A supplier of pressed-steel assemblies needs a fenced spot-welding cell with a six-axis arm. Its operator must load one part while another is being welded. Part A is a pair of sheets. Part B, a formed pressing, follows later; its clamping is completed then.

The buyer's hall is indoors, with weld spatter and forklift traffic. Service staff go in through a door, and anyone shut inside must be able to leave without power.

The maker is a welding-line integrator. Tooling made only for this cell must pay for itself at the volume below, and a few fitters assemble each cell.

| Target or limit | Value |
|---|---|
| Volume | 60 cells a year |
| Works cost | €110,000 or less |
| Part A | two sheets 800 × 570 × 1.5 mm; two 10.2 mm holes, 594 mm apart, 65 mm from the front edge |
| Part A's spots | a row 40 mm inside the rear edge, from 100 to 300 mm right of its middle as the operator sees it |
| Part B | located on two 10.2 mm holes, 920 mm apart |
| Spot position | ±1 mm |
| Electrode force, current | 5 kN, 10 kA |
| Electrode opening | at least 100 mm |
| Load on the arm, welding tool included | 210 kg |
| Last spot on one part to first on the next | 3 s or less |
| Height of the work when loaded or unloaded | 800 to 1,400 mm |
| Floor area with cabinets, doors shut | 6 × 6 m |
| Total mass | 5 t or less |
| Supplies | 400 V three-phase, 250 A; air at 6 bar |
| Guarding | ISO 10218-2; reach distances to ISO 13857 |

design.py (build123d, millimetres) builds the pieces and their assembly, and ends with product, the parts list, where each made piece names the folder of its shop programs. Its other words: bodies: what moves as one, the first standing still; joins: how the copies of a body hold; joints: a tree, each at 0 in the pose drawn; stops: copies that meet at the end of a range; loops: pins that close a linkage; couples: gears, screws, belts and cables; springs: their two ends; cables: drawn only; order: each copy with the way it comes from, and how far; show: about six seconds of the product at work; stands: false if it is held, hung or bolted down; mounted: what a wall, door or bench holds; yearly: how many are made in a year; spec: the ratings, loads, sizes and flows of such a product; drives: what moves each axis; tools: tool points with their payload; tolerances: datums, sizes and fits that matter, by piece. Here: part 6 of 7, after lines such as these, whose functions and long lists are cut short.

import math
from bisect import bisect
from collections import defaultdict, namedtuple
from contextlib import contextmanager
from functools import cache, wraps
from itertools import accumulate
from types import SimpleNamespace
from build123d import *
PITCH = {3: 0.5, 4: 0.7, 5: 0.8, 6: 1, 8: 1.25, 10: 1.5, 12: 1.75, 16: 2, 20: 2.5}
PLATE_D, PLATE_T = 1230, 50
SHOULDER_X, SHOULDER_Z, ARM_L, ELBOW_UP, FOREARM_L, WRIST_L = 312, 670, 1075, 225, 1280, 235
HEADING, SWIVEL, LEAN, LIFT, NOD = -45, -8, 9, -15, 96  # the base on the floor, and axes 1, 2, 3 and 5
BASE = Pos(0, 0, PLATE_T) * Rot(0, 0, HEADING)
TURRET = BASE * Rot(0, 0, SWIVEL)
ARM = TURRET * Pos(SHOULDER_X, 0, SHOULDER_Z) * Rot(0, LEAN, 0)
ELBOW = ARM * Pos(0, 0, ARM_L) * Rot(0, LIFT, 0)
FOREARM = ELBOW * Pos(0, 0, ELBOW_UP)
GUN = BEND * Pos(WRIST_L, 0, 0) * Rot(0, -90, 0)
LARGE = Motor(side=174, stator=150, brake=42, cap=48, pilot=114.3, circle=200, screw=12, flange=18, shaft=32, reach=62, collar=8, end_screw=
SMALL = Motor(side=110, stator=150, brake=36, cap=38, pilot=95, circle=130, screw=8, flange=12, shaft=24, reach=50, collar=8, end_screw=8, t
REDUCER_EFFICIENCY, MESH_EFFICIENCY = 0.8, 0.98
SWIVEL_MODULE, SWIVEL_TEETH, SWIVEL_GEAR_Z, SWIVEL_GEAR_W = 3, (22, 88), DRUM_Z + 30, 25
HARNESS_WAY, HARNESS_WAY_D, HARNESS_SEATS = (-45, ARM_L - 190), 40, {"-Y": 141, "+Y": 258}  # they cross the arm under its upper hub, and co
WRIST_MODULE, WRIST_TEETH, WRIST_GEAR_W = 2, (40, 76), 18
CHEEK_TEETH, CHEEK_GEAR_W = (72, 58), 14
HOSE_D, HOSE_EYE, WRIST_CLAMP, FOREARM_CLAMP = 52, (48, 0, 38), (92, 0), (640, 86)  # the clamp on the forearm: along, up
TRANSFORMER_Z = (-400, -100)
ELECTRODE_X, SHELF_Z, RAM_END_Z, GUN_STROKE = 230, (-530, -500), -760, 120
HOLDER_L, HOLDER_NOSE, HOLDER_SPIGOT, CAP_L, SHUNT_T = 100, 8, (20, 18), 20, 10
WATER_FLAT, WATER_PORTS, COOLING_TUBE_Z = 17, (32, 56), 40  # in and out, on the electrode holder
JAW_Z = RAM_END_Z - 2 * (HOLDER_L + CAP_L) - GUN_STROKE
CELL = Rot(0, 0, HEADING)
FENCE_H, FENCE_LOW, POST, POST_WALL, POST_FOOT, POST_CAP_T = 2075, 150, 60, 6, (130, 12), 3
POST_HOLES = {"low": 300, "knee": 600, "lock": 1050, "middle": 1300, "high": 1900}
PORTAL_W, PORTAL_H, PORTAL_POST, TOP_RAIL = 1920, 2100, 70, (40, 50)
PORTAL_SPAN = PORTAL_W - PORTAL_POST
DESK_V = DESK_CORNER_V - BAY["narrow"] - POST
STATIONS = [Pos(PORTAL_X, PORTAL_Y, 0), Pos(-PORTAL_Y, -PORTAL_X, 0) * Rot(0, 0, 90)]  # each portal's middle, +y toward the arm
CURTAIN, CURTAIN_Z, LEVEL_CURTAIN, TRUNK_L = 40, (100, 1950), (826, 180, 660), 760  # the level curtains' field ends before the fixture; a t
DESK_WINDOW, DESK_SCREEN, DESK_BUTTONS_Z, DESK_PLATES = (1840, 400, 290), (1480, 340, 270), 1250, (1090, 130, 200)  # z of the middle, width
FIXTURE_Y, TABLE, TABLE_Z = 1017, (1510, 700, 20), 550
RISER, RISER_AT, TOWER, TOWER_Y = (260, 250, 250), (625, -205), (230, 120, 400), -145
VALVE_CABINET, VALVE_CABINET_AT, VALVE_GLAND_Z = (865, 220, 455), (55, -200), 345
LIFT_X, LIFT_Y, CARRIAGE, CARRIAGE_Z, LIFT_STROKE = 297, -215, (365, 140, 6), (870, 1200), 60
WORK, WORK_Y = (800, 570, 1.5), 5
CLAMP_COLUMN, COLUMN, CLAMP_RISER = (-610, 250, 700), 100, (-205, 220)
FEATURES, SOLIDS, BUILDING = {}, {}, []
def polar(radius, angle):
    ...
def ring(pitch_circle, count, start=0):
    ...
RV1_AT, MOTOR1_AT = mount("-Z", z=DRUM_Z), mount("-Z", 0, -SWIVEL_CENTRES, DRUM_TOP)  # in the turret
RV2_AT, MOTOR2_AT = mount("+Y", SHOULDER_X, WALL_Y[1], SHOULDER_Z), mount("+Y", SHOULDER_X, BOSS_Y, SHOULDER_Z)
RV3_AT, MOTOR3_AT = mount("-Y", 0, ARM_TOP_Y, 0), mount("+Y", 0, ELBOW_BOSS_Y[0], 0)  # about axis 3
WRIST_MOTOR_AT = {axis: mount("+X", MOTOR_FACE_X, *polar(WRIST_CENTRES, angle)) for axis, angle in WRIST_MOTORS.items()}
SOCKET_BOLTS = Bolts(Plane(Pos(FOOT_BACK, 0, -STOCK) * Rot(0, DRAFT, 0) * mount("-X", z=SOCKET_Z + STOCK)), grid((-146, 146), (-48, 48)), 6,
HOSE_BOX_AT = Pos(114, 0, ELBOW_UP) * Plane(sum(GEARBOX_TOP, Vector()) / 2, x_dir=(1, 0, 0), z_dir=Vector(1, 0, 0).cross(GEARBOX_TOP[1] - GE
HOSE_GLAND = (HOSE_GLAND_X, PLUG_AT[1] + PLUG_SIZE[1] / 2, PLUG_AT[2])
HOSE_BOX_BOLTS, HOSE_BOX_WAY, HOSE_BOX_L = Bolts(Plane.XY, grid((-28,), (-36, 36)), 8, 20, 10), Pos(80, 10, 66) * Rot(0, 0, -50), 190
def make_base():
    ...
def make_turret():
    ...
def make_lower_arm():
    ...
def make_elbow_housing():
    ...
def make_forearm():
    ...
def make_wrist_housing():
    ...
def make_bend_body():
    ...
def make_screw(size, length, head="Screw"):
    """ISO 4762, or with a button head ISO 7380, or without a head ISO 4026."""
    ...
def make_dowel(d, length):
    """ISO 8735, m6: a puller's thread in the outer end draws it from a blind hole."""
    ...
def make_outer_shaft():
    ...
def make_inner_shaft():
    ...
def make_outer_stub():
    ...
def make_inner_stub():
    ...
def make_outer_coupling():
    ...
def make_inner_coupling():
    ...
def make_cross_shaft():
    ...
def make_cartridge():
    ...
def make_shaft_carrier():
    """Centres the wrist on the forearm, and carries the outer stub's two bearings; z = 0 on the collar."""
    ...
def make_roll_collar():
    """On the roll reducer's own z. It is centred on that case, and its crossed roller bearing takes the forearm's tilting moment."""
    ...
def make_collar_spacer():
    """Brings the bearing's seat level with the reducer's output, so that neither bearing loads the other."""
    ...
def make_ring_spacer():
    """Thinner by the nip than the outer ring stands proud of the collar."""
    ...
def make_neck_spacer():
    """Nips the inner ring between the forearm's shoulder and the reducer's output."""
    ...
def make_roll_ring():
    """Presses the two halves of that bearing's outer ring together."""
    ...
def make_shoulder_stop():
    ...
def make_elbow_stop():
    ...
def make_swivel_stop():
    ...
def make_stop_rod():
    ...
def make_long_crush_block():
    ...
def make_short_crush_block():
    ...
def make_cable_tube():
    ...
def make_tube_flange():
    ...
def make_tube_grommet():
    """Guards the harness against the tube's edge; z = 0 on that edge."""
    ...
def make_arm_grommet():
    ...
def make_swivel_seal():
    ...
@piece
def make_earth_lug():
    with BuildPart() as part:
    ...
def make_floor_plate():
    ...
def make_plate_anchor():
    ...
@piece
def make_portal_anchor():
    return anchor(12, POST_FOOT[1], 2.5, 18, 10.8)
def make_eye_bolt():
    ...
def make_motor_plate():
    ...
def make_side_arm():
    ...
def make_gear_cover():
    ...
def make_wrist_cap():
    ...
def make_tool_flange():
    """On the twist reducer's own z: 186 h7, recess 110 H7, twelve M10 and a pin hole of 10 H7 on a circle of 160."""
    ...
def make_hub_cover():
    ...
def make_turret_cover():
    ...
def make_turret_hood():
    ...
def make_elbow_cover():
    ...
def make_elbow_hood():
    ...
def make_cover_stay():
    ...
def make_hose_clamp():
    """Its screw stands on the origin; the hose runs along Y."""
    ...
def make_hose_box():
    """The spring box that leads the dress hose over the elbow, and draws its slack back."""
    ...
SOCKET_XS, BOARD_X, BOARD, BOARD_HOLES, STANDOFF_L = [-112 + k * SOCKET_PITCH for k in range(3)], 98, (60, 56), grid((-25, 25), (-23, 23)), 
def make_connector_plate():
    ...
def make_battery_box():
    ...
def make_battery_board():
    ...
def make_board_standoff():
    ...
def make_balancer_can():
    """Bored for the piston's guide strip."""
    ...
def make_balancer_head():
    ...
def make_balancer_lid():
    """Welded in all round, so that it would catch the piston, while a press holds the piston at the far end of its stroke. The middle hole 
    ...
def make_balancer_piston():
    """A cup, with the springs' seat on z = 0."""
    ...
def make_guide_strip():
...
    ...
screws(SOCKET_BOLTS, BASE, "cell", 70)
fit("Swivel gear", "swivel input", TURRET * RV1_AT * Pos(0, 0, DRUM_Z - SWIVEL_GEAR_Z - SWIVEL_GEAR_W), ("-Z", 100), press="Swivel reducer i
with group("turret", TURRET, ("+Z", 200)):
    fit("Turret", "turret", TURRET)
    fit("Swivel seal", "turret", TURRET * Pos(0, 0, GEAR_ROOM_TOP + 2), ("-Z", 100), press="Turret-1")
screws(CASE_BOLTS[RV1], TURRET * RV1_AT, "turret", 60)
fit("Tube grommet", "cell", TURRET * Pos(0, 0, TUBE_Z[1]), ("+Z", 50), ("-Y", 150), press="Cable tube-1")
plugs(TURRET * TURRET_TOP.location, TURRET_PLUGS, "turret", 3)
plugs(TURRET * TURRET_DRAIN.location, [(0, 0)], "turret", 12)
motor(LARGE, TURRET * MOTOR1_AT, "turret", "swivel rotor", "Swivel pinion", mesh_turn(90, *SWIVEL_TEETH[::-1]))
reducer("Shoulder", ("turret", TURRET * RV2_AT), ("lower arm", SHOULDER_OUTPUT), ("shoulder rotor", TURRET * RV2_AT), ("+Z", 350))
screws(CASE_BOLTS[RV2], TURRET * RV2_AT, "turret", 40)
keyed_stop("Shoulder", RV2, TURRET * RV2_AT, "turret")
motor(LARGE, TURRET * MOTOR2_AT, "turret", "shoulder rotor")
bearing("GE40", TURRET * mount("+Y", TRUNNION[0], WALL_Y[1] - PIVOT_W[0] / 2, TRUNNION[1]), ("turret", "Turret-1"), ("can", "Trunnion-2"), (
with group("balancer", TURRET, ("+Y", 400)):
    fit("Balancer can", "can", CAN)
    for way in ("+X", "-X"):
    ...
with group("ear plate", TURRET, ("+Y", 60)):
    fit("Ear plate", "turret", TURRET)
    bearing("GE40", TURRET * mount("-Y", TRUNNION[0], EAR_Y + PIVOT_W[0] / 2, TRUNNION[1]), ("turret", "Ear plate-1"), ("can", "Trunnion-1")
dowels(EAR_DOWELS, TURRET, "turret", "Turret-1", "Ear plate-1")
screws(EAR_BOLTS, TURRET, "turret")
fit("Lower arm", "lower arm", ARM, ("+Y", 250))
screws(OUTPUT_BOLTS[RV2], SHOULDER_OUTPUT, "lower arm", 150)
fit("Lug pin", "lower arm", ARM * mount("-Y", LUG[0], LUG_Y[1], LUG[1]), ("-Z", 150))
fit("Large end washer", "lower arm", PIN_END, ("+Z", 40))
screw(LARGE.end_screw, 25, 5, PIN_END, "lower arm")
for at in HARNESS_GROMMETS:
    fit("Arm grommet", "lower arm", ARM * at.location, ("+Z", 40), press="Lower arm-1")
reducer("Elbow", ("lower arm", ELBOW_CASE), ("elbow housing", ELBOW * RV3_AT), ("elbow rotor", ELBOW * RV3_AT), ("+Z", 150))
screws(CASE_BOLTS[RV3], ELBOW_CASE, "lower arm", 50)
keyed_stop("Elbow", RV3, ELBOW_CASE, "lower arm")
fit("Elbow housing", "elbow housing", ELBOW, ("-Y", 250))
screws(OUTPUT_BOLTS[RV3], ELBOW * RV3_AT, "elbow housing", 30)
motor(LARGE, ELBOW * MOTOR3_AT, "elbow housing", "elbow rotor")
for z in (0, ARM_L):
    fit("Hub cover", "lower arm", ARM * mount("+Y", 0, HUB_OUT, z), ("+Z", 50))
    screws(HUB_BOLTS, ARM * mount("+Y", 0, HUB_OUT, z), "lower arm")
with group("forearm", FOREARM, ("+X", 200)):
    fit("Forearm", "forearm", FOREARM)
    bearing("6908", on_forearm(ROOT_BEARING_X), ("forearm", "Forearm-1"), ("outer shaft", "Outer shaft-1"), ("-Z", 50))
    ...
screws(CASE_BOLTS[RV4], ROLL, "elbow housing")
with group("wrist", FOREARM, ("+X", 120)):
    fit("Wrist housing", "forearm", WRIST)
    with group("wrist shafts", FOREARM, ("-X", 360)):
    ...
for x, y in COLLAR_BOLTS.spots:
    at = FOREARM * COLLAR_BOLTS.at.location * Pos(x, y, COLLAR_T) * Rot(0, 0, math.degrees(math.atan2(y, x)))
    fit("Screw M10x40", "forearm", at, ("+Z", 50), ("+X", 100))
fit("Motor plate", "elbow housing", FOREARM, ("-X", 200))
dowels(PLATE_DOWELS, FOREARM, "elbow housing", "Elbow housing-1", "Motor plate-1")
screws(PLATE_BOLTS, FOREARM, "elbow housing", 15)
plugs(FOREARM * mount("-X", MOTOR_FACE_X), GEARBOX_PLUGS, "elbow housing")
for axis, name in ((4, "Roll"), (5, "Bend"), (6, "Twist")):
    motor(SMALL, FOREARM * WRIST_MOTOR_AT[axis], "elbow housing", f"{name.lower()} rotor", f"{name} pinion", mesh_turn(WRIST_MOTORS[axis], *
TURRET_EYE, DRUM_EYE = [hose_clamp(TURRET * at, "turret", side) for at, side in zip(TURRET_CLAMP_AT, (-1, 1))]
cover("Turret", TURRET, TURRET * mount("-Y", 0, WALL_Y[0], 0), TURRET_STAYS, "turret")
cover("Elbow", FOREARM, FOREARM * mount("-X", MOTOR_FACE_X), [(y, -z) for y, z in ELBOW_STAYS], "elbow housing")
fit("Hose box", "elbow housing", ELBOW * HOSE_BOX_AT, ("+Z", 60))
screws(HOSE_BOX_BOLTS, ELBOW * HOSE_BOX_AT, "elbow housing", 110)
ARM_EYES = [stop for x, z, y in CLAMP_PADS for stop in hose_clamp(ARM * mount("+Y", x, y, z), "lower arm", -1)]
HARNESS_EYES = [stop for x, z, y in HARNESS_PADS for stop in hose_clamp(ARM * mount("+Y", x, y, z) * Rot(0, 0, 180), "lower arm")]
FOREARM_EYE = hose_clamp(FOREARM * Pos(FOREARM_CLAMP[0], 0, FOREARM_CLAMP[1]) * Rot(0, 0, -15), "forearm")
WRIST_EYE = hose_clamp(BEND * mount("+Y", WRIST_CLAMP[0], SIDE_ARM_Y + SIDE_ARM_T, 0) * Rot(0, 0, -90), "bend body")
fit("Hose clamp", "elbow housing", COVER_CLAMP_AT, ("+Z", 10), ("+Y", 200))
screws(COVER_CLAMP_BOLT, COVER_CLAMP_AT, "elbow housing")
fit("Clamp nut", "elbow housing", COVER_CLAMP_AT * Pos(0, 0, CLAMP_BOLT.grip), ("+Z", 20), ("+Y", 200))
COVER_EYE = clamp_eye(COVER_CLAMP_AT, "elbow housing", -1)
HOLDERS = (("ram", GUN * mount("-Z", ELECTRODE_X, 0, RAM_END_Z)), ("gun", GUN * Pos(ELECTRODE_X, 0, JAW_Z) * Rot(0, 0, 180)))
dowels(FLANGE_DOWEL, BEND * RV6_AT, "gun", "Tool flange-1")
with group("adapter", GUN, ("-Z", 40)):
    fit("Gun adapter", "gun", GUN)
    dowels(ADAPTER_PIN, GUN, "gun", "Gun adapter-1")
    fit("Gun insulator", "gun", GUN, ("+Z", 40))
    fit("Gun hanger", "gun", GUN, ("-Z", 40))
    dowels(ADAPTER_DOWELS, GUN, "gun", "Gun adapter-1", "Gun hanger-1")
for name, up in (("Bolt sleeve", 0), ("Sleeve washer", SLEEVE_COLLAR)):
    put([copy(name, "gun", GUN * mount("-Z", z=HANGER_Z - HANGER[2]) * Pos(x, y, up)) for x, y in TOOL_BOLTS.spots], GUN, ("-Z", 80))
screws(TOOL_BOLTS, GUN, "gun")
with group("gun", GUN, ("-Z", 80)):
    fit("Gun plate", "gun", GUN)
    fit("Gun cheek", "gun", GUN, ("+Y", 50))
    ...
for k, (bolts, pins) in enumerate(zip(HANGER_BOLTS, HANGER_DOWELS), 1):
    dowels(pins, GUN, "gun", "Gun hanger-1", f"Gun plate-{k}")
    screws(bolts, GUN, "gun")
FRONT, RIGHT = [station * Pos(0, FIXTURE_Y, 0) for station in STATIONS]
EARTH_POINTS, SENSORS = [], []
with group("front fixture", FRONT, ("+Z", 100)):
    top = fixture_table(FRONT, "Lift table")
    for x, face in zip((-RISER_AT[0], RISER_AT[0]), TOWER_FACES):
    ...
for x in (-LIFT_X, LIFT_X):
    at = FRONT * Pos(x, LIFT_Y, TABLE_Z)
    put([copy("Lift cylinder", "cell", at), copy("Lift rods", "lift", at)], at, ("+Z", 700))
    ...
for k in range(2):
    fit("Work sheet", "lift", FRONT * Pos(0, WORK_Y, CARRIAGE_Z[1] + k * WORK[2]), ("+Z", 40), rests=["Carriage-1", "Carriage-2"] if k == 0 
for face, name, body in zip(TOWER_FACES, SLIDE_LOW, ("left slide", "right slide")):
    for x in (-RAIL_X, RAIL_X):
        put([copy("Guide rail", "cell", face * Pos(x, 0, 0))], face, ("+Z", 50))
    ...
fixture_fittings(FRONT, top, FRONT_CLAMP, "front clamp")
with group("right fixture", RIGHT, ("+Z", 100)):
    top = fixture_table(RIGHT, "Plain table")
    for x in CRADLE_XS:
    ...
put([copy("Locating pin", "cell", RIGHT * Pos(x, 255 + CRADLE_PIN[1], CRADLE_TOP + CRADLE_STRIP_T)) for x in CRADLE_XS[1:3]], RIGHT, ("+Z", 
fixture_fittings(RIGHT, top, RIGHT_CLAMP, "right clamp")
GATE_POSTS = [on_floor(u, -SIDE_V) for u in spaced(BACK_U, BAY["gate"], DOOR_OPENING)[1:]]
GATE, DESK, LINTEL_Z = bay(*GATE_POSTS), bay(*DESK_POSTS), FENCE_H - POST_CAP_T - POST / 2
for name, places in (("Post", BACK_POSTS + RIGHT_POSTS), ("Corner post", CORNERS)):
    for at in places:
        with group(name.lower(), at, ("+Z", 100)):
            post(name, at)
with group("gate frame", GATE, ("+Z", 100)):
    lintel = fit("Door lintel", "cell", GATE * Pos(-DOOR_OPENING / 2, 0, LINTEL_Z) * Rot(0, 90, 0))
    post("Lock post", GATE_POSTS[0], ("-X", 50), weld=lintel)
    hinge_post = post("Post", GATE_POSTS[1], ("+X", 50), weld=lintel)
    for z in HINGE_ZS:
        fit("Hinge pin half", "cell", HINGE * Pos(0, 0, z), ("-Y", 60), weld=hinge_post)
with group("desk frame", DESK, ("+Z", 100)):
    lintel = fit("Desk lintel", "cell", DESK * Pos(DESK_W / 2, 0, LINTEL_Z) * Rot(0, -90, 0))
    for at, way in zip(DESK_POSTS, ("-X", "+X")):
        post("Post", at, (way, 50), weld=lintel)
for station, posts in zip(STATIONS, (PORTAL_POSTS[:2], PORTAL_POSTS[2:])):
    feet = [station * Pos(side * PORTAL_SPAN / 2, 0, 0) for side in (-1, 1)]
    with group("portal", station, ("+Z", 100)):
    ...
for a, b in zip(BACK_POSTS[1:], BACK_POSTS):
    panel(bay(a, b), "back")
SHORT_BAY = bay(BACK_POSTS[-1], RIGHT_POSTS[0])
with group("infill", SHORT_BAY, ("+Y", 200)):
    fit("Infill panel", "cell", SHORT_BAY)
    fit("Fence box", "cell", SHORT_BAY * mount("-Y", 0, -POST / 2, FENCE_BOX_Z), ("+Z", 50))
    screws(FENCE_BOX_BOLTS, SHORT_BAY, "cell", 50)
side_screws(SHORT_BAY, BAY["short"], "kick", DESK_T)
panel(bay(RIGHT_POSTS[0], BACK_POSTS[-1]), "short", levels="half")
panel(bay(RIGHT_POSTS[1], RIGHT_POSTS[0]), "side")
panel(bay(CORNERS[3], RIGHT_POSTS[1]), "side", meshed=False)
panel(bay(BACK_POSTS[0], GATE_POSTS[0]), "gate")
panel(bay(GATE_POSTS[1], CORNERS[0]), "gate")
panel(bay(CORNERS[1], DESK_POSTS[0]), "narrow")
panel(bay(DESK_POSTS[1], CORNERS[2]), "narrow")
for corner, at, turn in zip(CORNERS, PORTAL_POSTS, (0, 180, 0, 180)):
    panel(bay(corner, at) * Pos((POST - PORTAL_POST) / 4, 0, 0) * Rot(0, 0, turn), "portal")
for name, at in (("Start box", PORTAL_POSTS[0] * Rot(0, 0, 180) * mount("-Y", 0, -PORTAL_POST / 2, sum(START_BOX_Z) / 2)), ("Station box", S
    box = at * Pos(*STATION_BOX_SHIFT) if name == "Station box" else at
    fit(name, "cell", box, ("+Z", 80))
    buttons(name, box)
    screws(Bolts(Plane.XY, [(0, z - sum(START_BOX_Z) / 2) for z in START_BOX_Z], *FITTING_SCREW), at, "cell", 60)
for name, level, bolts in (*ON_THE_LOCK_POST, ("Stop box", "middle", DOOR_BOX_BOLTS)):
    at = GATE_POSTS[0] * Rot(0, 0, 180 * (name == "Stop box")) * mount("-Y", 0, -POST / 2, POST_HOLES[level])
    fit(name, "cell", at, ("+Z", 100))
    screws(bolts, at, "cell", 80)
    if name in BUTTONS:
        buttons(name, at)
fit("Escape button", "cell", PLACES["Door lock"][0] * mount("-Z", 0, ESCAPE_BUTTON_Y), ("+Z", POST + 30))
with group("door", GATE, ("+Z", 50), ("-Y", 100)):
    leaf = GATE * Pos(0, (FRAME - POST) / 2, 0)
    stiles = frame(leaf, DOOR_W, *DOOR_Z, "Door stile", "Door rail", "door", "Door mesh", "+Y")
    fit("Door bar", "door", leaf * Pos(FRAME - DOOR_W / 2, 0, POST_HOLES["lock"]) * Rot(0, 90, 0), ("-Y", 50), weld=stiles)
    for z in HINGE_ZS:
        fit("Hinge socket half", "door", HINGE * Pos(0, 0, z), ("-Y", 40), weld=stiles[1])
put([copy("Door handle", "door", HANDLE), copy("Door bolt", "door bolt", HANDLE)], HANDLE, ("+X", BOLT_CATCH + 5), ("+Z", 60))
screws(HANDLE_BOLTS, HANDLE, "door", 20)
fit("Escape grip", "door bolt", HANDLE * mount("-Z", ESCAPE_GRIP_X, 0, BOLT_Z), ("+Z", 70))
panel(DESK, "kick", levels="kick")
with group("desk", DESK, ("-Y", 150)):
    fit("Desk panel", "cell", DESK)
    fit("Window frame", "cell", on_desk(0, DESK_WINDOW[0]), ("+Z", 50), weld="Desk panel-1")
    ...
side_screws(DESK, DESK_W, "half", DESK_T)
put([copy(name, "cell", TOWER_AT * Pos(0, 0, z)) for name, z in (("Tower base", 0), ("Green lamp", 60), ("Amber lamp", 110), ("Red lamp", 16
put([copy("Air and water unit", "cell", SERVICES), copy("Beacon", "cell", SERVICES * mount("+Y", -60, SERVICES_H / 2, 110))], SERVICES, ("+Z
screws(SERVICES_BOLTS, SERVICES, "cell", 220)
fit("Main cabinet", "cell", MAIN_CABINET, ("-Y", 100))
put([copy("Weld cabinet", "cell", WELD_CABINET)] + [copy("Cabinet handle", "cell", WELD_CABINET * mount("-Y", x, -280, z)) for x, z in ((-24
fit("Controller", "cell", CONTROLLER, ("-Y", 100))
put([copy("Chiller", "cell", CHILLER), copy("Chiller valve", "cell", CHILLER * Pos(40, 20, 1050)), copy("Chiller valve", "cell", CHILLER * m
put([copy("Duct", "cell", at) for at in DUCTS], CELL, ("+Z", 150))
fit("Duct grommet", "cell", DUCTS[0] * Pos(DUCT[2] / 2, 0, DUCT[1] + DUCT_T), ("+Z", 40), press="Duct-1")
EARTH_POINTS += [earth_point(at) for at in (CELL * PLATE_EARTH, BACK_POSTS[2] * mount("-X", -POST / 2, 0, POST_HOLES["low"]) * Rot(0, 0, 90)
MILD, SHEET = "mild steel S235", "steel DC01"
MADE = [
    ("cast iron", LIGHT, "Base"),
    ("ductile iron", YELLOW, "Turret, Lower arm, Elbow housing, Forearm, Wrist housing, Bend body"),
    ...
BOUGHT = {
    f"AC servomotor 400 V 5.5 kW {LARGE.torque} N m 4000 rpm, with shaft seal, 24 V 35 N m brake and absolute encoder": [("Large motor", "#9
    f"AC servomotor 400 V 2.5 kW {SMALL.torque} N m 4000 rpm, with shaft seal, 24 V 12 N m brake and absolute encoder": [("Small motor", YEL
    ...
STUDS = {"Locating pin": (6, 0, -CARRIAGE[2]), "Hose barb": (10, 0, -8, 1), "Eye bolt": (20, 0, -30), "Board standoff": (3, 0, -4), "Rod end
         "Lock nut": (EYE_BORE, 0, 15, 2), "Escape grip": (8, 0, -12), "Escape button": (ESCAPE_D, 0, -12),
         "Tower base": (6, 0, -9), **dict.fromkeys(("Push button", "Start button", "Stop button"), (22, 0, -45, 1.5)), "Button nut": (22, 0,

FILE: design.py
def threads(name):
    """The tapped holes and studs of a bought piece."""
    taps = [f for f in FEATURES.get(globals()["make_" + name.lower().replace(" ", "_")], []) if f.kind == "tap"]
    found = [{"male": False, "d": f.d, "pitch": f.pitch, "from": spot(f.at.location, x, y), "to": spot(f.at.location, x, y, -f.depth)} for f in taps for x, y in f.spots]
    if name in STUDS:
        d, start, end, *fine = STUDS[name]
        found.append({"male": "nut" not in name, "d": d, "pitch": fine[0] if fine else PITCH[d], "from": [0, 0, start], "to": [0, 0, end]})
    return {"threads": found} if found else {}


def parts_list():
    pieces = {name: {"folder": name.lower().replace(" ", "_"), "material": material, "finish": finish} for material, finish, names in MADE for name in names.split(", ")}
    for sold_as, parts in BOUGHT.items():
        for name, finish, grams in parts:
            material = {"material": "rubber NBR"} if "rubber" in finish else {"material": MILD} if "mesh" in sold_as or "weld-on" in sold_as else {"material": "PC"} if "pane " in sold_as else {"material": "PTFE", "flexible": True} if "guide strip" in sold_as else {}
            pieces[name] = {"bought": sold_as, "finish": finish, "grams": round(grams, 1), **material, **threads(name)}
    for name in PLACES:
        head, _, size = name.rpartition(" ")
        if standard := {"Screw": "ISO4762", "Button screw": "ISO7380", "Set screw": "ISO4026"}.get(head):
            pieces[name] = {"bought": f"{standard} {size}", "finish": "blackened steel"}
        elif head == "Dowel":
            d, length = map(int, size.split("x"))
            pieces[name] = {"bought": f"hardened pull dowel pin {d} m6 x {length}, with inside thread, steel, ISO 8735", "material": "hardened steel, 60 HRC", "finish": "steel", "grams": round(0.0055 * d * d * length, 1)}
    return {**pieces, "Work sheet": {"bought": "steel sheet 1.5, the work", "material": SHEET, "finish": "#e4e4e2 paint", "grams": 5400, "prop": True}}


def joint(name, on, moves, at, way="+Z", ends=None, posed=0, kind="hinge", **words):
    """ends: the whole range, of which the pose has used posed."""
    return {"name": name, "type": kind, "on": on, "moves": moves, "at": spot(at), "axis": heading(at, way), **({"range": [end - posed for end in ends]} if ends else {}), **words}


def runs(name, on, at, way="+Z"):
    """A rotor or shaft that turns all round."""
    return joint(name, on, name, at, way)


def geared(follows, drive, ratio, *between, **words):
    return {"follows": follows, "drive": drive, "ratio": ratio, "between": list(between), **words}


def reduced(follows, axis, r):
    return geared(follows, axis, r.ratio, f"{axis.title()} reducer input-1", f"{axis.title()} reducer output-1", unit=True)


def drive(name, fixed, moving, number, rated, peak, speed, **words):
    return {"joint": name, "by": [f"{fixed}-{number}", f"{moving}-{number}"], "rated": rated, "peak": peak, "speed": speed, **words}


def servo(name, m, number, reducer, stages, speed, **words):
    """Rated: the motor's torque through the gear stages and the reducer. Peak: what the reducer permits, to which the controller holds the motor."""
    size = "Large" if m is LARGE else "Small"
    rated = m.torque * math.prod(MESH_EFFICIENCY * ratio for ratio in stages) * REDUCER_EFFICIENCY * reducer.ratio
    return drive(name, f"{size} motor", f"{size} motor rotor", number, round(rated, -1), reducer.permits, speed, brake=True, **words)


SWIVEL_STAGE, WRIST_STAGE, CHEEK_STAGE = SWIVEL_TEETH[1] / SWIVEL_TEETH[0], WRIST_TEETH[1] / WRIST_TEETH[0], CHEEK_TEETH[1] / CHEEK_TEETH[0]
TIP_Z = JAW_Z + HOLDER_L + CAP_L


def over_work(x, back=0, under=0):
    """The axes that bring the fixed electrode under the front fixture's sheets, at x along their rear edge."""
    tip = (FRONT * Pos(x, WORK_Y + WORK[1] / 2 - 40 + back, CARRIAGE_Z[1] - under)).position
    wrist = tip + (0, ELECTRODE_X, WRIST_L - TIP_Z)
    out, up, fore = math.hypot(wrist.X, wrist.Y) - SHOULDER_X, wrist.Z - PLATE_T - SHOULDER_Z, math.hypot(FOREARM_L, ELBOW_UP)
    span, toward = math.hypot(out, up), math.degrees(math.atan2(wrist.Y, wrist.X))
    corner = lambda a, b, c: math.degrees(math.acos((a * a + b * b - c * c) / (2 * a * b)))
    lean = math.degrees(math.atan2(out, up)) - corner(ARM_L, span, fore)
    lift = 90 + math.degrees(math.atan2(ELBOW_UP, FOREARM_L)) - corner(ARM_L, fore, span)
    axes = {"swivel": toward - HEADING - SWIVEL, "shoulder": lean - LEAN, "elbow": lift - LIFT, "roll": 0, "bend": 90 - lean - lift - NOD, "twist": toward + 90}
    return {name: round(angle, 4) for name, angle in axes.items()}


def weld(x):
    return [{"move": over_work(x, under=15), "seconds": 0.5}, {"move": {**over_work(x), "gun": GUN_STROKE - 2 * WORK[2]}, "seconds": 0.5}, {"move": {**over_work(x, under=15), "gun": 0}, "seconds": 0.4}]


CABLES = []
WATER, AIR, EARTH = "#3060b0 rubber", "#30343c rubber", "#8a9a28 rubber"


def cable(d, route, shift=(0, 0), finish="black rubber"):
    """route: (body, point) or (body, point, direction). shift: its place in a bundle, across the way; the first two and the last two points keep theirs."""
    points, through, across = [Vector(*stop[1]) for stop in route], [], Vector(0.1, 0.2, 1)
    for k, (body, _, *given) in enumerate(route):
        near = [(b - a).normalized() for a, b in zip(points[max(k - 1, 0):k + 1], points[max(k, 1):k + 2])]
        way = Vector(*given[0]) if given else sum(near, Vector()).normalized()
        across = (across - way * across.dot(way)).normalized() if any(shift) else across
        aside = across * shift[0] + way.cross(across) * shift[1] if 1 < k < len(route) - 2 else Vector()
        through.append([body, rounded(points[k] + aside), rounded(way)])
    CABLES.append({"d": d, "finish": finish, "through": through})


def by(body, at, *points):
    """Points (x, y, z) or (x, y, z, way) of one body, in the frame at."""
    return [(body, spot(at, *p[:3]), *[heading(at, way) for way in p[3:]]) for p in points]


def eased(route):
    """Gives each free point the direction in which a stiff hose passes it, so that the bend changes evenly."""
    chords = [Vector(*b[1]) - Vector(*a[1]) for a, b in zip(route, route[1:])]
    ways = [Vector(*stop[2]) if stop[2:] else chords[k].normalized() for k, stop in enumerate(route)]
    for k in [k for k, stop in enumerate(route) if not stop[2:]] * 8:
        ways[k] = sum(((chord.normalized() * 3 - way) / chord.length for chord, way in ((chords[k - 1], ways[k - 1]), (chords[k], ways[k + 1]))), Vector()).normalized()
    return [(*stop[:2], tuple(way)) for stop, way in zip(route, ways)]


def motor_socket(m, body, at, side):
    end = -m.stator - m.brake
    if m is LARGE:
        return by(body, at, (80, 17 * side, end - m.cap / 2, "-X"))
    return by(body, at, (13 * side, -85, end - m.cap / 2), (13 * side, -58, end - m.cap / 2, "+Y"))


# The arm's harness: a power lead and a signal lead to each motor
UP_THE_TUBE = by("cell", BASE, (-150, 0, 60), (-45, 0, 75), (0, 0, 150, "+Z")) + by("turret", TURRET, (0, 0, 385, "+Z"))
UP_THE_ARM = (by("turret", TURRET, (8, 30, 440), (55, 95, 425)) + DRUM_EYE + by("turret", TURRET, (115, 300, 430), (175, 385, 570)) + by("lower arm", ARM, (-85, 350, 220))  # with a loop round the shoulder
              + HARNESS_EYES[:-1])
THROUGH_THE_ARM = by("lower arm", ARM, (-60, 335, 800), *[(HARNESS_WAY[0], y, HARNESS_WAY[1], "-Y") for y in (HARNESS_SEATS["+Y"] + 5, HARNESS_SEATS["-Y"] - 5)])
ROLLING_LOOP = by("lower arm", ELBOW, (-80, 55, -200)) + by("elbow housing", ELBOW, (-70, -15, -260), (-105, -85, -290), (-165, -120, -245))  # 530 from the arm to the cover's clamp; it rolls under the elbow through its whole range
TO_THE_ELBOW = UP_THE_ARM + eased(HARNESS_EYES[-1:] + THROUGH_THE_ARM + ROLLING_LOOP + COVER_EYE)
THROUGH_THE_ARCH = by("turret", TURRET, (12, -25, 445), (58, -66, 490), (105, -102, 530))
BRANCHES = {4: [(-205, -40, -130), (-172, 45, -55)], 5: [(-175, -55, -85)], 6: [(-180, -100, -200)]}
# Each lead's place in the bundle; the eight to the elbow lie in its middle
BUNDLE = [polar(20, a) for a in (330, 295, 150, 185)] + [(0, 0)] + ring(21, 7)
MOTOR_WAYS = [
    (LARGE, "turret", TURRET * MOTOR1_AT, THROUGH_THE_ARCH + by("turret", TURRET, (255, -95, 520), (270, -235, 555))),
    (LARGE, "turret", TURRET * MOTOR2_AT, THROUGH_THE_ARCH + by("turret", TURRET, (220, -140, 520), (345, -185, 550), (462, -235, 610))),
    (LARGE, "elbow housing", ELBOW * MOTOR3_AT, TO_THE_ELBOW + by("elbow housing", ELBOW, (-160, -105, 75), (-70, -150, 118), (55, -200, 140), (150, -210, 85))),
    *[(SMALL, "elbow housing", FOREARM * at, TO_THE_ELBOW + by("elbow housing", FOREARM, *BRANCHES[axis])) for axis, at in WRIST_MOTOR_AT.items()]]
for k, (m, body, at, way) in enumerate(MOTOR_WAYS):
    for d, side, pin in ((11 if m is LARGE else 9, -1, (SOCKET_XS[k // 3], 18 * (k % 3) - 18)), (7, 1, (SOCKET_XS[2] + 14 * (k % 2) - 7, 18 * (k // 2) - 18))):
        cable(d, by("cell", SOCKETS, (*pin, -18, "-Z"), (*pin, -80)) + UP_THE_TUBE + way + motor_socket(m, body, at, side), BUNDLE[2 * k + (side > 0)])
cable(4, by("cell", SOCKETS, (BOARD_X, 0, 0, "-Z"), (BOARD_X, 0, -STANDOFF_L)))
cable(4, by("cell", SOCKETS, (BOARD_X - 18, 0, -STANDOFF_L - 1.6, "-Z"), (BOARD_X - 30, 0, -45), (SOCKET_XS[2], 27, -45), (SOCKET_XS[2], 27, -18, "+Z")))

# 400 V from the main cabinet to the controller, the weld cabinet and the chiller
cable(20, by("cell", CELL, (-1500, -390, 130, "+Y"), (-1500, -200, 30), (-1500, 30, 30), (-1500, 223, 130, "+Y")))
cable(32, by("cell", CELL, (-1185, -2100, 130, "+X"), (-961, -2130, 130, "+X")))
cable(10, by("cell", CELL, (-1400, -390, 130, "+Y"), (-1215, -100, 20, "+Y"), (-1215, 1300, 20, "+Y"), (-1080, 1480, 20, "+X"), (-620, 1480, 20, "+X"), (-420, 1400, 90, "+X")))

# Controller to base
CONTROLLER_BACK = -1262
for x, aside in zip(SOCKET_XS, (26, 0, -26)):
    cable(24, by("cell", CELL, (CONTROLLER_BACK, 1600 + aside, 50, "+X"), (-1020, 1600 + aside, 30), (-893 + aside, 1420, 30, "-Y"), (-893 + aside, -480, 30, "-Y"), (-893 + aside, -615, 110, "+Z"), (-800 + aside, -540, 220), (-680, -x - 160, 170))
          + by("cell", SOCKETS, (x, 0, 150), (x, 0, SOCKET_BOLTS.grip + 70, "-Z")))

# Controller to weld cabinet, for the gun's servo and for the weld timer; main cabinet to both, for their signals and safety circuits
for d, u in ((16, -985), (8, -960)):
    cable(d, by("cell", CELL, (CONTROLLER_BACK, 2510 + u, 50, "+X"), (-1060, 2510 + u, 30), (u, 1420, 20, "-Y"), (u, -1290, 20, "-Y"), (u + 15, -1500, 45), (u + 40, -1850, 25), (u + 55, -2042, 50, "-Y")))
cable(10, by("cell", CELL, (-1600, -390, 130, "+Y"), (-1600, -200, 30), (-1600, 30, 30), (-1600, 223, 130, "+Y")))
cable(10, by("cell", CELL, (-1185, -2090, 220, "+X"), (-961, -2110, 220, "+X")))

# The dress hose, from the weld cabinet to the gun. It slides in the clamps on the forearm and the wrist, and has a loose length at each axis.
SWIVEL_LOOP = (by("cell", CELL, (-760, -2042, 50, "+Y"), (-750, -1830, 35), (-715, -1635, 140), (-535, -1360, 135), (-375, -1140, 145), (-150, -885, 115), (-95, -725, 90), (-110, -635, 90), (-360, -355, 240))
               + by("turret", TURRET, (-425, -100, 610), (-365, -95, 680)))  # 2950 long, lying loose from the cabinet on
SHOULDER_LOOP = (by("turret", TURRET, (40, -75, 770), (250, -105, 840), (440, -125, 800), (550, -95, 600), (515, 30, 460), (455, 175, 450), (425, 305, 560))
                 + by("lower arm", TURRET, (435, 345, 755)))  # 1730
ELBOW_LOOP = by("lower arm", ARM, (50, 330, 910)) + by("elbow housing", FOREARM, (10, 310, 70), (30, 275, 140))  # 890
THROUGH_THE_BOX = by("elbow housing", ELBOW * HOSE_BOX_AT * HOSE_BOX_WAY, (-HOSE_BOX_L / 2, 0, 0, "+X"), (HOSE_BOX_L / 2, 0, 0, "+X"))
ROLL_LOOP = by("elbow housing", FOREARM, (305, -110, 240), (315, -245, 260), (385, -370, 250), (480, -415, 215), (590, -390, 160), (660, -290, 115))  # 1030
BEND_LOOP = by("forearm", FOREARM, (755, 115, 110), (925, 175, 95), (1040, 170, 135), (1165, 165, 145), (1270, 170, 85))  # 850
TWIST_LOOP = by("gun", GUN, (55, 260, -120), (-20, 310, -210), (-160, 305, -255), (-255, 245, -240), (-305, 140, -200), (*HOSE_GLAND, "-Y"))  # 900
cable(HOSE_D, eased(SWIVEL_LOOP + TURRET_EYE + SHOULDER_LOOP + ARM_EYES + ELBOW_LOOP + THROUGH_THE_BOX + ROLL_LOOP + FOREARM_EYE + BEND_LOOP + WRIST_EYE + TWIST_LOOP))

# On the gun: the shunt, the cylinder's lead and the cooling water
cable(SHUNT_D, by("gun", GUN, (*SHUNT_ENDS[0], "+Y")) + by("ram", GUN, (170, 320, -605), (*SHUNT_ENDS[1], "-Y")), finish="copper")  # a loop of 705, bent to no less than 115 over the whole stroke
cable(14, by("gun", GUN, (135, 22, TRANSFORMER_Z[1] - 70, "+X"), (190, 120, -190), (ELECTRODE_X, 200, -200), (ELECTRODE_X, 200, SHELF_Z[1] + 252, "-Z")))
for side, z in zip((-1, 1), WATER_PORTS):
    moving, fixed = [by(body, at, (WATER_FLAT + 60, 0, z), (WATER_FLAT + 26, 0, z, "-X")) for body, at in HOLDERS]
    cable(12, by("gun", GUN, (415, 30 * side, -665, "+X"), (485, 30 * side, -685), (515, 24 * side, -728 - z / 2), (480, 16 * side, -770 - z), (410, 8 * side, -780 - z)) + moving, finish=WATER)  # with slack for the ram's whole stroke
    cable(12, by("gun", GUN, (-58, 45 * side, TRANSFORMER_Z[0], "-Z"), (-45, 34 * side, -560), (-30, 32 * side, -900), (20, 34 * side, JAW_Z + z + 30), (105, 26 * side, JAW_Z + z + 5)) + fixed, finish=WATER)
    cable(12, by("gun", GUN, (110, 25 * side, -250, "+X"), (150, 100 * side, -330), (330, 100 * side, -430), (450, 50 * side, -540), (415, 30 * side, -595, "-X")), finish="black rubber")

# 24 V leads: main cabinet to guard lock and valve cabinets, and from these to the curtains and the desk
cable(10, by("cell", CELL, (-1197, -1700, 60, "+X"), (-1000, -1860, 60), (-300, -1885, 165), (-240, -1895, 400), (-240, -1895, 860), (-212, -1885, 945), (-203, -1934, 960, "-Y")))
for station in STATIONS:
    for side in (-1, 1):
        x = side * (PORTAL_SPAN / 2 - PORTAL_POST / 2 - CURTAIN / 2)
        cable(8, by("cell", station, (side * 190, FIXTURE_Y + VALVE_BACK, 60, "+Y"), (side * 210, FIXTURE_Y + 120, 45), (side * 450, FIXTURE_Y + 170, 45), (side * 700, FIXTURE_Y + 320, 20), (side * LEVEL_CURTAIN[0], FIXTURE_Y + 200, 20, "-Y"), (side * LEVEL_CURTAIN[0], 90, 20, "-Y"), (x - side * 10, 30, 40), (x, 0, CURTAIN_Z[0], "+Z")))
cable(12, by("cell", CELL, (-1197, -1500, 50, "+X"), (-950, -1450, 20), (-700, -1340, 20), (-685, -1190, 20), (-600, -1140, 20, "+X"), (730, -1140, 20, "+X")) + by("cell", FRONT, (-500, 140, 20), (-120, 110, 20), (0, VALVE_BACK, 60, "-Y")))
cable(12, by("cell", FRONT, (100, VALVE_BACK, 60, "+Y"), (200, 110, 20), (500, 150, 20), (900, 300, 20)) + by("cell", RIGHT, (-500, 170, 20), (-150, 130, 20), (-60, VALVE_BACK, 60, "-Y")))
for x, z in ((DESK_BUTTON_XS[-1], DESK_BUTTONS_Z), (0, DESK_SCREEN[0])):
    cable(8, by("cell", RIGHT, (-150 + x / 4, VALVE_BACK, 60, "+Y"), (-200, 100, 20), (-600, 150, 20), (-950, 150, 20)) + by("cell", DESK, (DESK_V, 110, 30), (DESK_V - 20, 55, 300), (DESK_V - 20, 55, z - 150), (x + 30, 70, z - 30), (x, 15 + 5 * (not x), z, "-Y")))
for x, following in zip(DESK_BUTTON_XS, DESK_BUTTON_XS[1:]):
    cable(4, by("cell", DESK, (x + 4, 15, DESK_BUTTONS_Z, "+Y"), ((x + following) / 2, 36, DESK_BUTTONS_Z), (following - 4, 15, DESK_BUTTONS_Z, "-Y")))


def out_of_box(name, copy_number=0, below=30):
    """A button box's lead, as far as a point below its gland."""
    x, y, z, way = BOX_LEADS[name][-1]
    return by("cell", PLACES[name][copy_number], *BOX_LEADS[name], (x, y - below, z, way))


# Link leads: to the level curtains, the start boxes, the button boxes, the tower, the door's boxes, the flow switch and the terminal cabinet
for k, (station, fixture, box) in enumerate(zip(STATIONS, (FRONT, RIGHT), ("Start box", "Station box"))):
    for side in (-1, 1):
        x, z = side * LEVEL_CURTAIN[0], LEVEL_CURTAIN[1] + CURTAIN / 2
        cable(6, by("cell", station, (x, TRUNK_Y - 2, z, "+Y"), (x, TRUNK_Y + TRUNK_L + 10, z, "+Y"), (x - side * 25, TRUNK_Y + TRUNK_L + 70, 110))
              + by("cell", fixture, (side * 700, 400, 55), (side * 450, 195, 60), (side * 225, 120, 60), (side * 210, VALVE_BACK, 90, "-Y")))
    cable(BOX_LEAD_D, out_of_box(box, below=700) + by("cell", station, (-PORTAL_SPAN / 2 + 20 - 60 * k, -60, 60), (-860, -55, 20), (-810, 10, 20), (-815, 100, 34, "+Y"), (-815, FIXTURE_Y + 200, 34, "+Y"), (-700, FIXTURE_Y + 335, 34))
          + by("cell", fixture, (-450, 185, 45), (-190, 120, 45), (-170, VALVE_BACK, 75, "-Y")))
    cable(BOX_LEAD_D, out_of_box("Button box", k) + by("cell", fixture, (0, VALVE_CABINET_AT[1] - VALVE_CABINET[1] / 2 - 16, VALVE_GLAND_Z, "+Y")))
cable(6, by("cell", DESK, (-TOWER_V, 31, FENCE_H + 25, "+Y"), (-TOWER_V - 20, 60, FENCE_H - 30), (-DESK_V + 50, 40, 1900), (-DESK_V + 50, 40, 1650), (-90, 55, DESK_SCREEN[0] + 60), (-60, 20, DESK_SCREEN[0] + 40, "-Y")))
cable(4, by("cell", PLACES["Start box"][0], (0, -21, 22, "+Y"), (0, 17, 22, "+Y")))
cable(BOX_LEAD_D, out_of_box("Door box") + by("cell", GATE_POSTS[0], (0, -POST / 2 - 12, POST_HOLES["lock"] + 65, "-Z")))
cable(BOX_LEAD_D, out_of_box("Stop box") + by("cell", GATE_POSTS[0], (-40, 60, 1000)) + by("cell", CELL, (-256, -1885, 400), (-320, -1870, 180), (-1000, -1840, 75), (-1197, -1670, 60, "-X")))
cable(8, by("cell", CELL, (-1197, -1100, 60, "+X"), (-1120, -1100, 70), (-1060, -1070, 150), (-1050, -1050, SERVICES_Z - SERVICES_H / 2, "+Z")))
cable(12, by("cell", SHORT_BAY, (-150, -95, FENCE_BOX_Z - FENCE_BOX[1] / 2, "-Z"), (-150, -95, 150)) + by("cell", CELL, (-1000, 1780, 20), (-1150, 1750, 25), (CONTROLLER_BACK, 1750, 50, "-X")))

# Earth leads
for start, fixture in zip(EARTH_POINTS, (FRONT, RIGHT)):
    cable(5, [start] + by("cell", fixture, (190, -55, TABLE_UNDER - 25), (200, -125, TABLE_UNDER - 35), (160, -170, VALVE_CABINET[2], "-Z")), finish=EARTH)
cable(5, [EARTH_POINTS[2]] + by("cell", CELL, (-640, 190, 45), (-720, 190, 110), (-893, 200, 112), (-1060, 220, 105), (-1160, 260, 30), (CONTROLLER_BACK, 290, 50, "-X")), finish=EARTH)
cable(5, [EARTH_POINTS[3]] + by("cell", CELL, (-1155, -10, 200), (-1200, -120, 30), (-1260, -280, 30), (-1300, -390, 130, "-Y")), finish=EARTH)

# Water and air: flow and return, or the two tubes of a cylinder, are drawn as one
UNIT_FOOT = SERVICES_Z - SERVICES_H / 2
cable(24, by("cell", CELL, (-420, 1300, 90, "-X"), (-560, 1400, 50), (-720, 1520, 50), (-820, 1430, 50, "-Y"), (-820, -1290, 50, "-Y"), (-850, -1370, 120), (-900, -1250, 170), (-930, -1080, 160), (-930, -1010, UNIT_FOOT, "+Z")), finish=WATER)
cable(24, by("cell", CELL, (-990, -1010, UNIT_FOOT, "-Z"), (-990, -1090, 150), (-980, -1330, 125), (-920, -1600, 95), (-880, -1850, 50), (-880, -2042, 50, "-Y")), finish=WATER)
INLETS = [by("cell", fixture, (-400, 150, 25), (-265, 110, 90)) + by("cell", fixture * GUARD_UNITS["Exhaust valve"], (125, AIR_PORTS[1] - 10, AIR_PORTS[2] + 40), (*AIR_PORTS, "-X")) for fixture in (FRONT, RIGHT)]
cable(12, by("cell", CELL, (-900, -930, UNIT_FOOT, "-Z"), (-850, -960, 150), (-720, -1060, 110), (-680, -1110, 45), (-600, -1110, 40, "+X"), (730, -1110, 40, "+X")) + by("cell", FRONT, (-520, 160, 20)) + INLETS[0], finish=AIR)
cable(12, by("cell", FRONT * GUARD_UNITS["Exhaust valve"], (25, -65, AIR_PORTS[2], "-Y")) + by("cell", FRONT, (-100, 10, 55), (20, 75, 40), (215, 90, 20), (500, 130, 20), (900, 280, 20)) + by("cell", RIGHT, (-520, 160, 20)) + INLETS[1], finish=AIR)
for fixture in (FRONT, RIGHT):
    valve, scanner = [fixture * at for at in GUARD_UNITS.values()]
    cable(12, by("cell", valve, (-AIR_PORTS[0], *AIR_PORTS[1:], "-X"), (-115, AIR_PORTS[1], 0, "-Z")), finish=AIR)
    cable(6, by("cell", valve, (-50, 45, 40, "-X"), (-90, 45, 0, "-Z")))
    cable(6, by("cell", scanner, (0, SCAN_Y - 120, 40, "-Y"), (0, SCAN_Y - 160, 0, "-Z")))


def through_table(d, finish, fixture, way, aside, *points):
    """From the valve cabinet's top, through a grommet in the table."""
    x, y = way[0] + aside[0], way[1] + aside[1]
    cable(d, by("cell", fixture, (x, y, VALVE_CABINET[2], "+Z"), (x, y, TABLE_Z + 10, "+Z"), *points), finish=finish)


def cylinder_lines(fixture, way, angle, beside, *points):
    """A cylinder's air tube, and beside it the lead of its position switches."""
    through_table(10, AIR, fixture, way, polar(9, angle), *points)
    through_table(4, "black rubber", fixture, way, polar(13, angle + 60), *[(*(a + b for a, b in zip(p, beside)), *p[3:]) for p in points])


for side, way in zip((-1, 1), TUBE_WAYS["Lift table"]):
    cylinder_lines(FRONT, way, 270, (0, 0, 12), (side * 240, -115, 660), (side * LIFT_X, -125, 720), (side * LIFT_X, LIFT_Y + 49, 740, "-Y"))
    cylinder_lines(FRONT, way, 90 - side * 60, (0, -9, 0), (side * 290, -105, 610), (side * 460, -130, 640), (side * 470, -235, 800), (side * 540, -250, 822), (side * 600, -238, 822), (side * RISER_AT[0], -228, TOWER_MIDDLE + PIN_UNIT[1], "+Z"))
cylinder_lines(FRONT, TUBE_WAYS["Lift table"][0], 30, (12, 0, 0), (-260, 0, 590), (-560, 170, 580), (-610, 185, 700), (-610, 178, 1240), (-610, 170, 1320), (-610, CLAMP_COLUMN[1] - 42, 1350, "+Y"))
cylinder_lines(RIGHT, TUBE_WAYS["Plain table"][0], 150, (12, 0, 0), (-150, -20, 610), (-205, 70, 700), (-205, 80, 830), (-205, 120, 900), (-205, CLAMP_RISER[1] - 42, 910, "+Y"))
for fixture, way, sensor in zip((FRONT, RIGHT), (TUBE_WAYS["Lift table"][0], TUBE_WAYS["Plain table"][0]), SENSORS):
    x, y, z = spot(fixture.inverse() * sensor, 0, -27, 20)
    through_table(4, "black rubber", fixture, way, (0, 0), (way[0] + 15, -60, 600), (x - 50, y - 30, 600), (x, y, 680, "+Z"), (x, y, z, "+Z"))


if __name__ == "__main__":
    assembly = Compound(children=[
        *[at * make_floor_plate() for at in PLACES["Floor plate"]],  # Floor plate
        *[at * make_plate_anchor() for at in PLACES["Plate anchor"]],  # Plate anchor
        *[at * make_eye_bolt() for at in PLACES["Eye bolt"]],  # Eye bolt
        *[at * make_base() for at in PLACES["Base"]],  # Base
        *[at * make_cable_tube() for at in PLACES["Cable tube"]],  # Cable tube
        *[at * make_tube_flange() for at in PLACES["Tube flange"]],  # Tube flange
        *[at * make_screw(5, 10) for at in PLACES["Screw M5x10"]],  # Screw M5x10
        *[at * make_swivel_reducer_case() for at in PLACES["Swivel reducer case"]],  # Swivel reducer case
        *[at * make_swivel_reducer_output() for at in PLACES["Swivel reducer output"]],  # Swivel reducer output
        *[at * make_swivel_reducer_input() for at in PLACES["Swivel reducer input"]],  # Swivel reducer input
        *[at * make_screw(16, 55) for at in PLACES["Screw M16x55"]],  # Screw M16x55
        *[at * make_screw(20, 60) for at in PLACES["Screw M20x60"]],  # Screw M20x60
        *[at * make_swivel_stop() for at in PLACES["Swivel stop"]],  # Swivel stop
        *[at * make_screw(6, 16, "Set screw") for at in PLACES["Set screw M6x16"]],  # Set screw M6x16
        *[at * make_long_crush_block() for at in PLACES["Long crush block"]],  # Long crush block
        *[at * make_stop_rod() for at in PLACES["Stop rod"]],  # Stop rod
        *[at * make_screw(8, 25, "Set screw") for at in PLACES["Set screw M8x25"]],  # Set screw M8x25
        *[at * make_connector_plate() for at in PLACES["Connector plate"]],  # Connector plate
        *[at * make_power_connector() for at in PLACES["Power connector"]],  # Power connector
        *[at * make_screw(4, 10) for at in PLACES["Screw M4x10"]],  # Screw M4x10
        *[at * make_signal_connector() for at in PLACES["Signal connector"]],  # Signal connector
        *[at * make_battery_box() for at in PLACES["Battery box"]],  # Battery box
        *[at * make_board_standoff() for at in PLACES["Board standoff"]],  # Board standoff
        *[at * make_battery_board() for at in PLACES["Battery board"]],  # Battery board
        *[at * make_screw(3, 6) for at in PLACES["Screw M3x6"]],  # Screw M3x6
        *[at * make_screw(6, 16) for at in PLACES["Screw M6x16"]],  # Screw M6x16
        *[at * make_swivel_gear() for at in PLACES["Swivel gear"]],  # Swivel gear
        *[at * make_turret() for at in PLACES["Turret"]],  # Turret
        *[at * make_swivel_seal() for at in PLACES["Swivel seal"]],  # Swivel seal
        *[at * make_screw(12, 60) for at in PLACES["Screw M12x60"]],  # Screw M12x60
        *[at * make_tube_grommet() for at in PLACES["Tube grommet"]],  # Tube grommet
        *[at * make_screw(10, 10, "Set screw") for at in PLACES["Set screw M10x10"]],  # Set screw M10x10
        *[at * make_large_motor() for at in PLACES["Large motor"]],  # Large motor
        *[at * make_large_motor_rotor() for at in PLACES["Large motor rotor"]],  # Large motor rotor
        *[at * make_large_motor_brake() for at in PLACES["Large motor brake"]],  # Large motor brake
        *[at * make_large_motor_encoder() for at in PLACES["Large motor encoder"]],  # Large motor encoder
        *[at * make_large_motor_seal() for at in PLACES["Large motor seal"]],  # Large motor seal
        *[at * make_swivel_pinion() for at in PLACES["Swivel pinion"]],  # Swivel pinion
        *[at * make_large_end_washer() for at in PLACES["Large end washer"]],  # Large end washer
        *[at * make_screw(10, 25) for at in PLACES["Screw M10x25"]],  # Screw M10x25
        *[at * make_screw(12, 35) for at in PLACES["Screw M12x35"]],  # Screw M12x35
        *[at * make_shoulder_reducer_case() for at in PLACES["Shoulder reducer case"]],  # Shoulder reducer case
        *[at * make_shoulder_reducer_output() for at in PLACES["Shoulder reducer output"]],  # Shoulder reducer output
        *[at * make_shoulder_reducer_input() for at in PLACES["Shoulder reducer input"]],  # Shoulder reducer input
        *[at * make_shoulder_stop() for at in PLACES["Shoulder stop"]],  # Shoulder stop
        *[at * make_dowel(12, 50) for at in PLACES["Dowel 12x50"]],  # Dowel 12x50
        *[at * make_screw(12, 90) for at in PLACES["Screw M12x90"]],  # Screw M12x90
        *[at * make_bearing_ge40_outer_ring() for at in PLACES["Bearing GE40 outer ring"]],  # Bearing GE40 outer ring
        *[at * make_bearing_ge40_inner_ring() for at in PLACES["Bearing GE40 inner ring"]],  # Bearing GE40 inner ring
        *[at * make_balancer_can() for at in PLACES["Balancer can"]],  # Balancer can
        *[at * make_trunnion() for at in PLACES["Trunnion"]],  # Trunnion
        *[at * make_balancer_head() for at in PLACES["Balancer head"]],  # Balancer head
        *[at * make_rod_bush() for at in PLACES["Rod bush"]],  # Rod bush
        *[at * make_outer_spring() for at in PLACES["Outer spring"]],  # Outer spring
        *[at * make_inner_spring() for at in PLACES["Inner spring"]],  # Inner spring
        *[at * make_balancer_rod() for at in PLACES["Balancer rod"]],  # Balancer rod
        *[at * make_balancer_piston() for at in PLACES["Balancer piston"]],  # Balancer piston
        *[at * make_screw(16, 45) for at in PLACES["Screw M16x45"]],  # Screw M16x45
        *[at * make_guide_strip() for at in PLACES["Guide strip"]],  # Guide strip
        *[at * make_balancer_lid() for at in PLACES["Balancer lid"]],  # Balancer lid
        *[at * make_screw(16, 60, "Set screw") for at in PLACES["Set screw M16x60"]],  # Set screw M16x60
        *[at * make_jack_nut() for at in PLACES["Jack nut"]],  # Jack nut
        *[at * make_rod_end() for at in PLACES["Rod end"]],  # Rod end
        *[at * make_rod_end_ball() for at in PLACES["Rod end ball"]],  # Rod end ball
        *[at * make_lock_nut() for at in PLACES["Lock nut"]],  # Lock nut
        *[at * make_ear_plate() for at in PLACES["Ear plate"]],  # Ear plate
        *[at * make_dowel(16, 50) for at in PLACES["Dowel 16x50"]],  # Dowel 16x50
        *[at * make_screw(16, 50) for at in PLACES["Screw M16x50"]],  # Screw M16x50
        *[at * make_lower_arm() for at in PLACES["Lower arm"]],  # Lower arm
        *[at * make_lug_pin() for at in PLACES["Lug pin"]],  # Lug pin
        *[at * make_elbow_reducer_case() for at in PLACES["Elbow reducer case"]],  # Elbow reducer case
        *[at * make_elbow_reducer_output() for at in PLACES["Elbow reducer output"]],  # Elbow reducer output
        *[at * make_elbow_reducer_input() for at in PLACES["Elbow reducer input"]],  # Elbow reducer input
        *[at * make_screw(12, 45) for at in PLACES["Screw M12x45"]],  # Screw M12x45
        *[at * make_elbow_stop() for at in PLACES["Elbow stop"]],  # Elbow stop
        *[at * make_short_crush_block() for at in PLACES["Short crush block"]],  # Short crush block
        *[at * make_elbow_housing() for at in PLACES["Elbow housing"]],  # Elbow housing
        *[at * make_screw(16, 65) for at in PLACES["Screw M16x65"]],  # Screw M16x65
        *[at * make_hub_cover() for at in PLACES["Hub cover"]],  # Hub cover
        *[at * make_screw(6, 12, "Button screw") for at in PLACES["Button screw M6x12"]],  # Button screw M6x12
        *[at * make_forearm() for at in PLACES["Forearm"]],  # Forearm
        *[at * make_bearing_6908_outer_ring() for at in PLACES["Bearing 6908 outer ring"]],  # Bearing 6908 outer ring
        *[at * make_bearing_6908_inner_ring() for at in PLACES["Bearing 6908 inner ring"]],  # Bearing 6908 inner ring
        *[at * make_neck_spacer() for at in PLACES["Neck spacer"]],  # Neck spacer
        *[at * make_roll_ring() for at in PLACES["Roll ring"]],  # Roll ring
        *[at * make_ring_spacer() for at in PLACES["Ring spacer"]],  # Ring spacer
        *[at * make_roll_collar() for at in PLACES["Roll collar"]],  # Roll collar

        *[at * make_bearing_rb18025_outer_ring() for at in PLACES["Bearing RB18025 outer ring"]],  # Bearing RB18025 outer ring
        *[at * make_bearing_rb18025_inner_ring() for at in PLACES["Bearing RB18025 inner ring"]],  # Bearing RB18025 inner ring
        *[at * make_collar_spacer() for at in PLACES["Collar spacer"]],  # Collar spacer
        *[at * make_roll_reducer_case() for at in PLACES["Roll reducer case"]],  # Roll reducer case
        *[at * make_roll_reducer_output() for at in PLACES["Roll reducer output"]],  # Roll reducer output
        *[at * make_roll_reducer_input() for at in PLACES["Roll reducer input"]],  # Roll reducer input
        *[at * make_screw(12, 110) for at in PLACES["Screw M12x110"]],  # Screw M12x110
        *[at * make_roll_wheel() for at in PLACES["Roll wheel"]],  # Roll wheel
        *[at * make_outer_shaft() for at in PLACES["Outer shaft"]],  # Outer shaft
        *[at * make_tube_key() for at in PLACES["Tube key"]],  # Tube key
        *[at * make_outer_coupling() for at in PLACES["Outer coupling"]],  # Outer coupling
        *[at * make_bend_wheel() for at in PLACES["Bend wheel"]],  # Bend wheel
        *[at * make_inner_shaft() for at in PLACES["Inner shaft"]],  # Inner shaft
        *[at * make_shaft_key() for at in PLACES["Shaft key"]],  # Shaft key
        *[at * make_inner_coupling() for at in PLACES["Inner coupling"]],  # Inner coupling
        *[at * make_twist_wheel() for at in PLACES["Twist wheel"]],  # Twist wheel
        *[at * make_bearing_6003_outer_ring() for at in PLACES["Bearing 6003 outer ring"]],  # Bearing 6003 outer ring
        *[at * make_bearing_6003_inner_ring() for at in PLACES["Bearing 6003 inner ring"]],  # Bearing 6003 inner ring
        *[at * make_screw(10, 120) for at in PLACES["Screw M10x120"]],  # Screw M10x120
        *[at * make_wrist_housing() for at in PLACES["Wrist housing"]],  # Wrist housing
        *[at * make_outer_stub() for at in PLACES["Outer stub"]],  # Outer stub
        *[at * make_inner_stub() for at in PLACES["Inner stub"]],  # Inner stub
        *[at * make_bearing_6903_outer_ring() for at in PLACES["Bearing 6903 outer ring"]],  # Bearing 6903 outer ring
        *[at * make_bearing_6903_inner_ring() for at in PLACES["Bearing 6903 inner ring"]],  # Bearing 6903 inner ring
        *[at * make_shaft_carrier() for at in PLACES["Shaft carrier"]],  # Shaft carrier
        *[at * make_small_shim() for at in PLACES["Small shim"]],  # Small shim
        *[at * make_sliding_tube_key() for at in PLACES["Sliding tube key"]],  # Sliding tube key
        *[at * make_sliding_shaft_key() for at in PLACES["Sliding shaft key"]],  # Sliding shaft key
        *[at * make_bend_mitre_pinion() for at in PLACES["Bend mitre pinion"]],  # Bend mitre pinion
        *[at * make_twist_mitre_gear() for at in PLACES["Twist mitre gear"]],  # Twist mitre gear
        *[at * make_bearing_na4912_outer_ring() for at in PLACES["Bearing NA4912 outer ring"]],  # Bearing NA4912 outer ring
        *[at * make_bearing_na4912_inner_ring() for at in PLACES["Bearing NA4912 inner ring"]],  # Bearing NA4912 inner ring
        *[at * make_bend_reducer_case() for at in PLACES["Bend reducer case"]],  # Bend reducer case
        *[at * make_bend_reducer_output() for at in PLACES["Bend reducer output"]],  # Bend reducer output
        *[at * make_bend_reducer_input() for at in PLACES["Bend reducer input"]],  # Bend reducer input
        *[at * make_large_shim() for at in PLACES["Large shim"]],  # Large shim
        *[at * make_bend_mitre_gear() for at in PLACES["Bend mitre gear"]],  # Bend mitre gear
        *[at * make_screw(10, 35) for at in PLACES["Screw M10x35"]],  # Screw M10x35
        *[at * make_bend_body() for at in PLACES["Bend body"]],  # Bend body
        *[at * make_cartridge() for at in PLACES["Cartridge"]],  # Cartridge
        *[at * make_cross_shaft() for at in PLACES["Cross shaft"]],  # Cross shaft
        *[at * make_cheek_wheel() for at in PLACES["Cheek wheel"]],  # Cheek wheel
        *[at * make_cheek_pinion() for at in PLACES["Cheek pinion"]],  # Cheek pinion
        *[at * make_twist_reducer_case() for at in PLACES["Twist reducer case"]],  # Twist reducer case
        *[at * make_twist_reducer_output() for at in PLACES["Twist reducer output"]],  # Twist reducer output
        *[at * make_twist_reducer_input() for at in PLACES["Twist reducer input"]],  # Twist reducer input
        *[at * make_screw(8, 20) for at in PLACES["Screw M8x20"]],  # Screw M8x20
        *[at * make_gear_cover() for at in PLACES["Gear cover"]],  # Gear cover
        *[at * make_screw(5, 16) for at in PLACES["Screw M5x16"]],  # Screw M5x16
        *[at * make_wrist_cap() for at in PLACES["Wrist cap"]],  # Wrist cap
        *[at * make_tool_flange() for at in PLACES["Tool flange"]],  # Tool flange
        *[at * make_side_arm() for at in PLACES["Side arm"]],  # Side arm
        *[at * make_dowel(12, 40) for at in PLACES["Dowel 12x40"]],  # Dowel 12x40
        *[at * make_screw(12, 30) for at in PLACES["Screw M12x30"]],  # Screw M12x30
        *[at * make_screw(10, 40) for at in PLACES["Screw M10x40"]],  # Screw M10x40
        *[at * make_motor_plate() for at in PLACES["Motor plate"]],  # Motor plate
        *[at * make_dowel(8, 30) for at in PLACES["Dowel 8x30"]],  # Dowel 8x30
        *[at * make_screw(8, 25) for at in PLACES["Screw M8x25"]],  # Screw M8x25
        *[at * make_small_motor() for at in PLACES["Small motor"]],  # Small motor
        *[at * make_small_motor_rotor() for at in PLACES["Small motor rotor"]],  # Small motor rotor
        *[at * make_small_motor_brake() for at in PLACES["Small motor brake"]],  # Small motor brake
        *[at * make_small_motor_encoder() for at in PLACES["Small motor encoder"]],  # Small motor encoder
        *[at * make_small_motor_seal() for at in PLACES["Small motor seal"]],  # Small motor seal
        *[at * make_roll_pinion() for at in PLACES["Roll pinion"]],  # Roll pinion
        *[at * make_small_end_washer() for at in PLACES["Small end washer"]],  # Small end washer
        *[at * make_bend_pinion() for at in PLACES["Bend pinion"]],  # Bend pinion
        *[at * make_twist_pinion() for at in PLACES["Twist pinion"]],  # Twist pinion
        *[at * make_hose_clamp() for at in PLACES["Hose clamp"]],  # Hose clamp
        *[at * make_cover_stay() for at in PLACES["Cover stay"]],  # Cover stay
        *[at * make_turret_cover() for at in PLACES["Turret cover"]],  # Turret cover
        *[at * make_turret_hood() for at in PLACES["Turret hood"]],  # Turret hood
        *[at * make_screw(8, 16, "Button screw") for at in PLACES["Button screw M8x16"]],  # Button screw M8x16
        *[at * make_elbow_cover() for at in PLACES["Elbow cover"]],  # Elbow cover
        *[at * make_elbow_hood() for at in PLACES["Elbow hood"]],  # Elbow hood
        *[at * make_hose_box() for at in PLACES["Hose box"]],  # Hose box
        *[at * make_arm_grommet() for at in PLACES["Arm grommet"]],  # Arm grommet
        *[at * make_screw(8, 20, "Button screw") for at in PLACES["Button screw M8x20"]],  # Button screw M8x20
        *[at * make_clamp_nut() for at in PLACES["Clamp nut"]],  # Clamp nut
        *[at * make_dowel(10, 20) for at in PLACES["Dowel 10x20"]],  # Dowel 10x20
        *[at * make_gun_adapter() for at in PLACES["Gun adapter"]],  # Gun adapter
        *[at * make_gun_insulator() for at in PLACES["Gun insulator"]],  # Gun insulator
        *[at * make_gun_hanger() for at in PLACES["Gun hanger"]],  # Gun hanger
        *[at * make_dowel(10, 40) for at in PLACES["Dowel 10x40"]],  # Dowel 10x40
        *[at * make_bolt_sleeve() for at in PLACES["Bolt sleeve"]],  # Bolt sleeve
        *[at * make_sleeve_washer() for at in PLACES["Sleeve washer"]],  # Sleeve washer
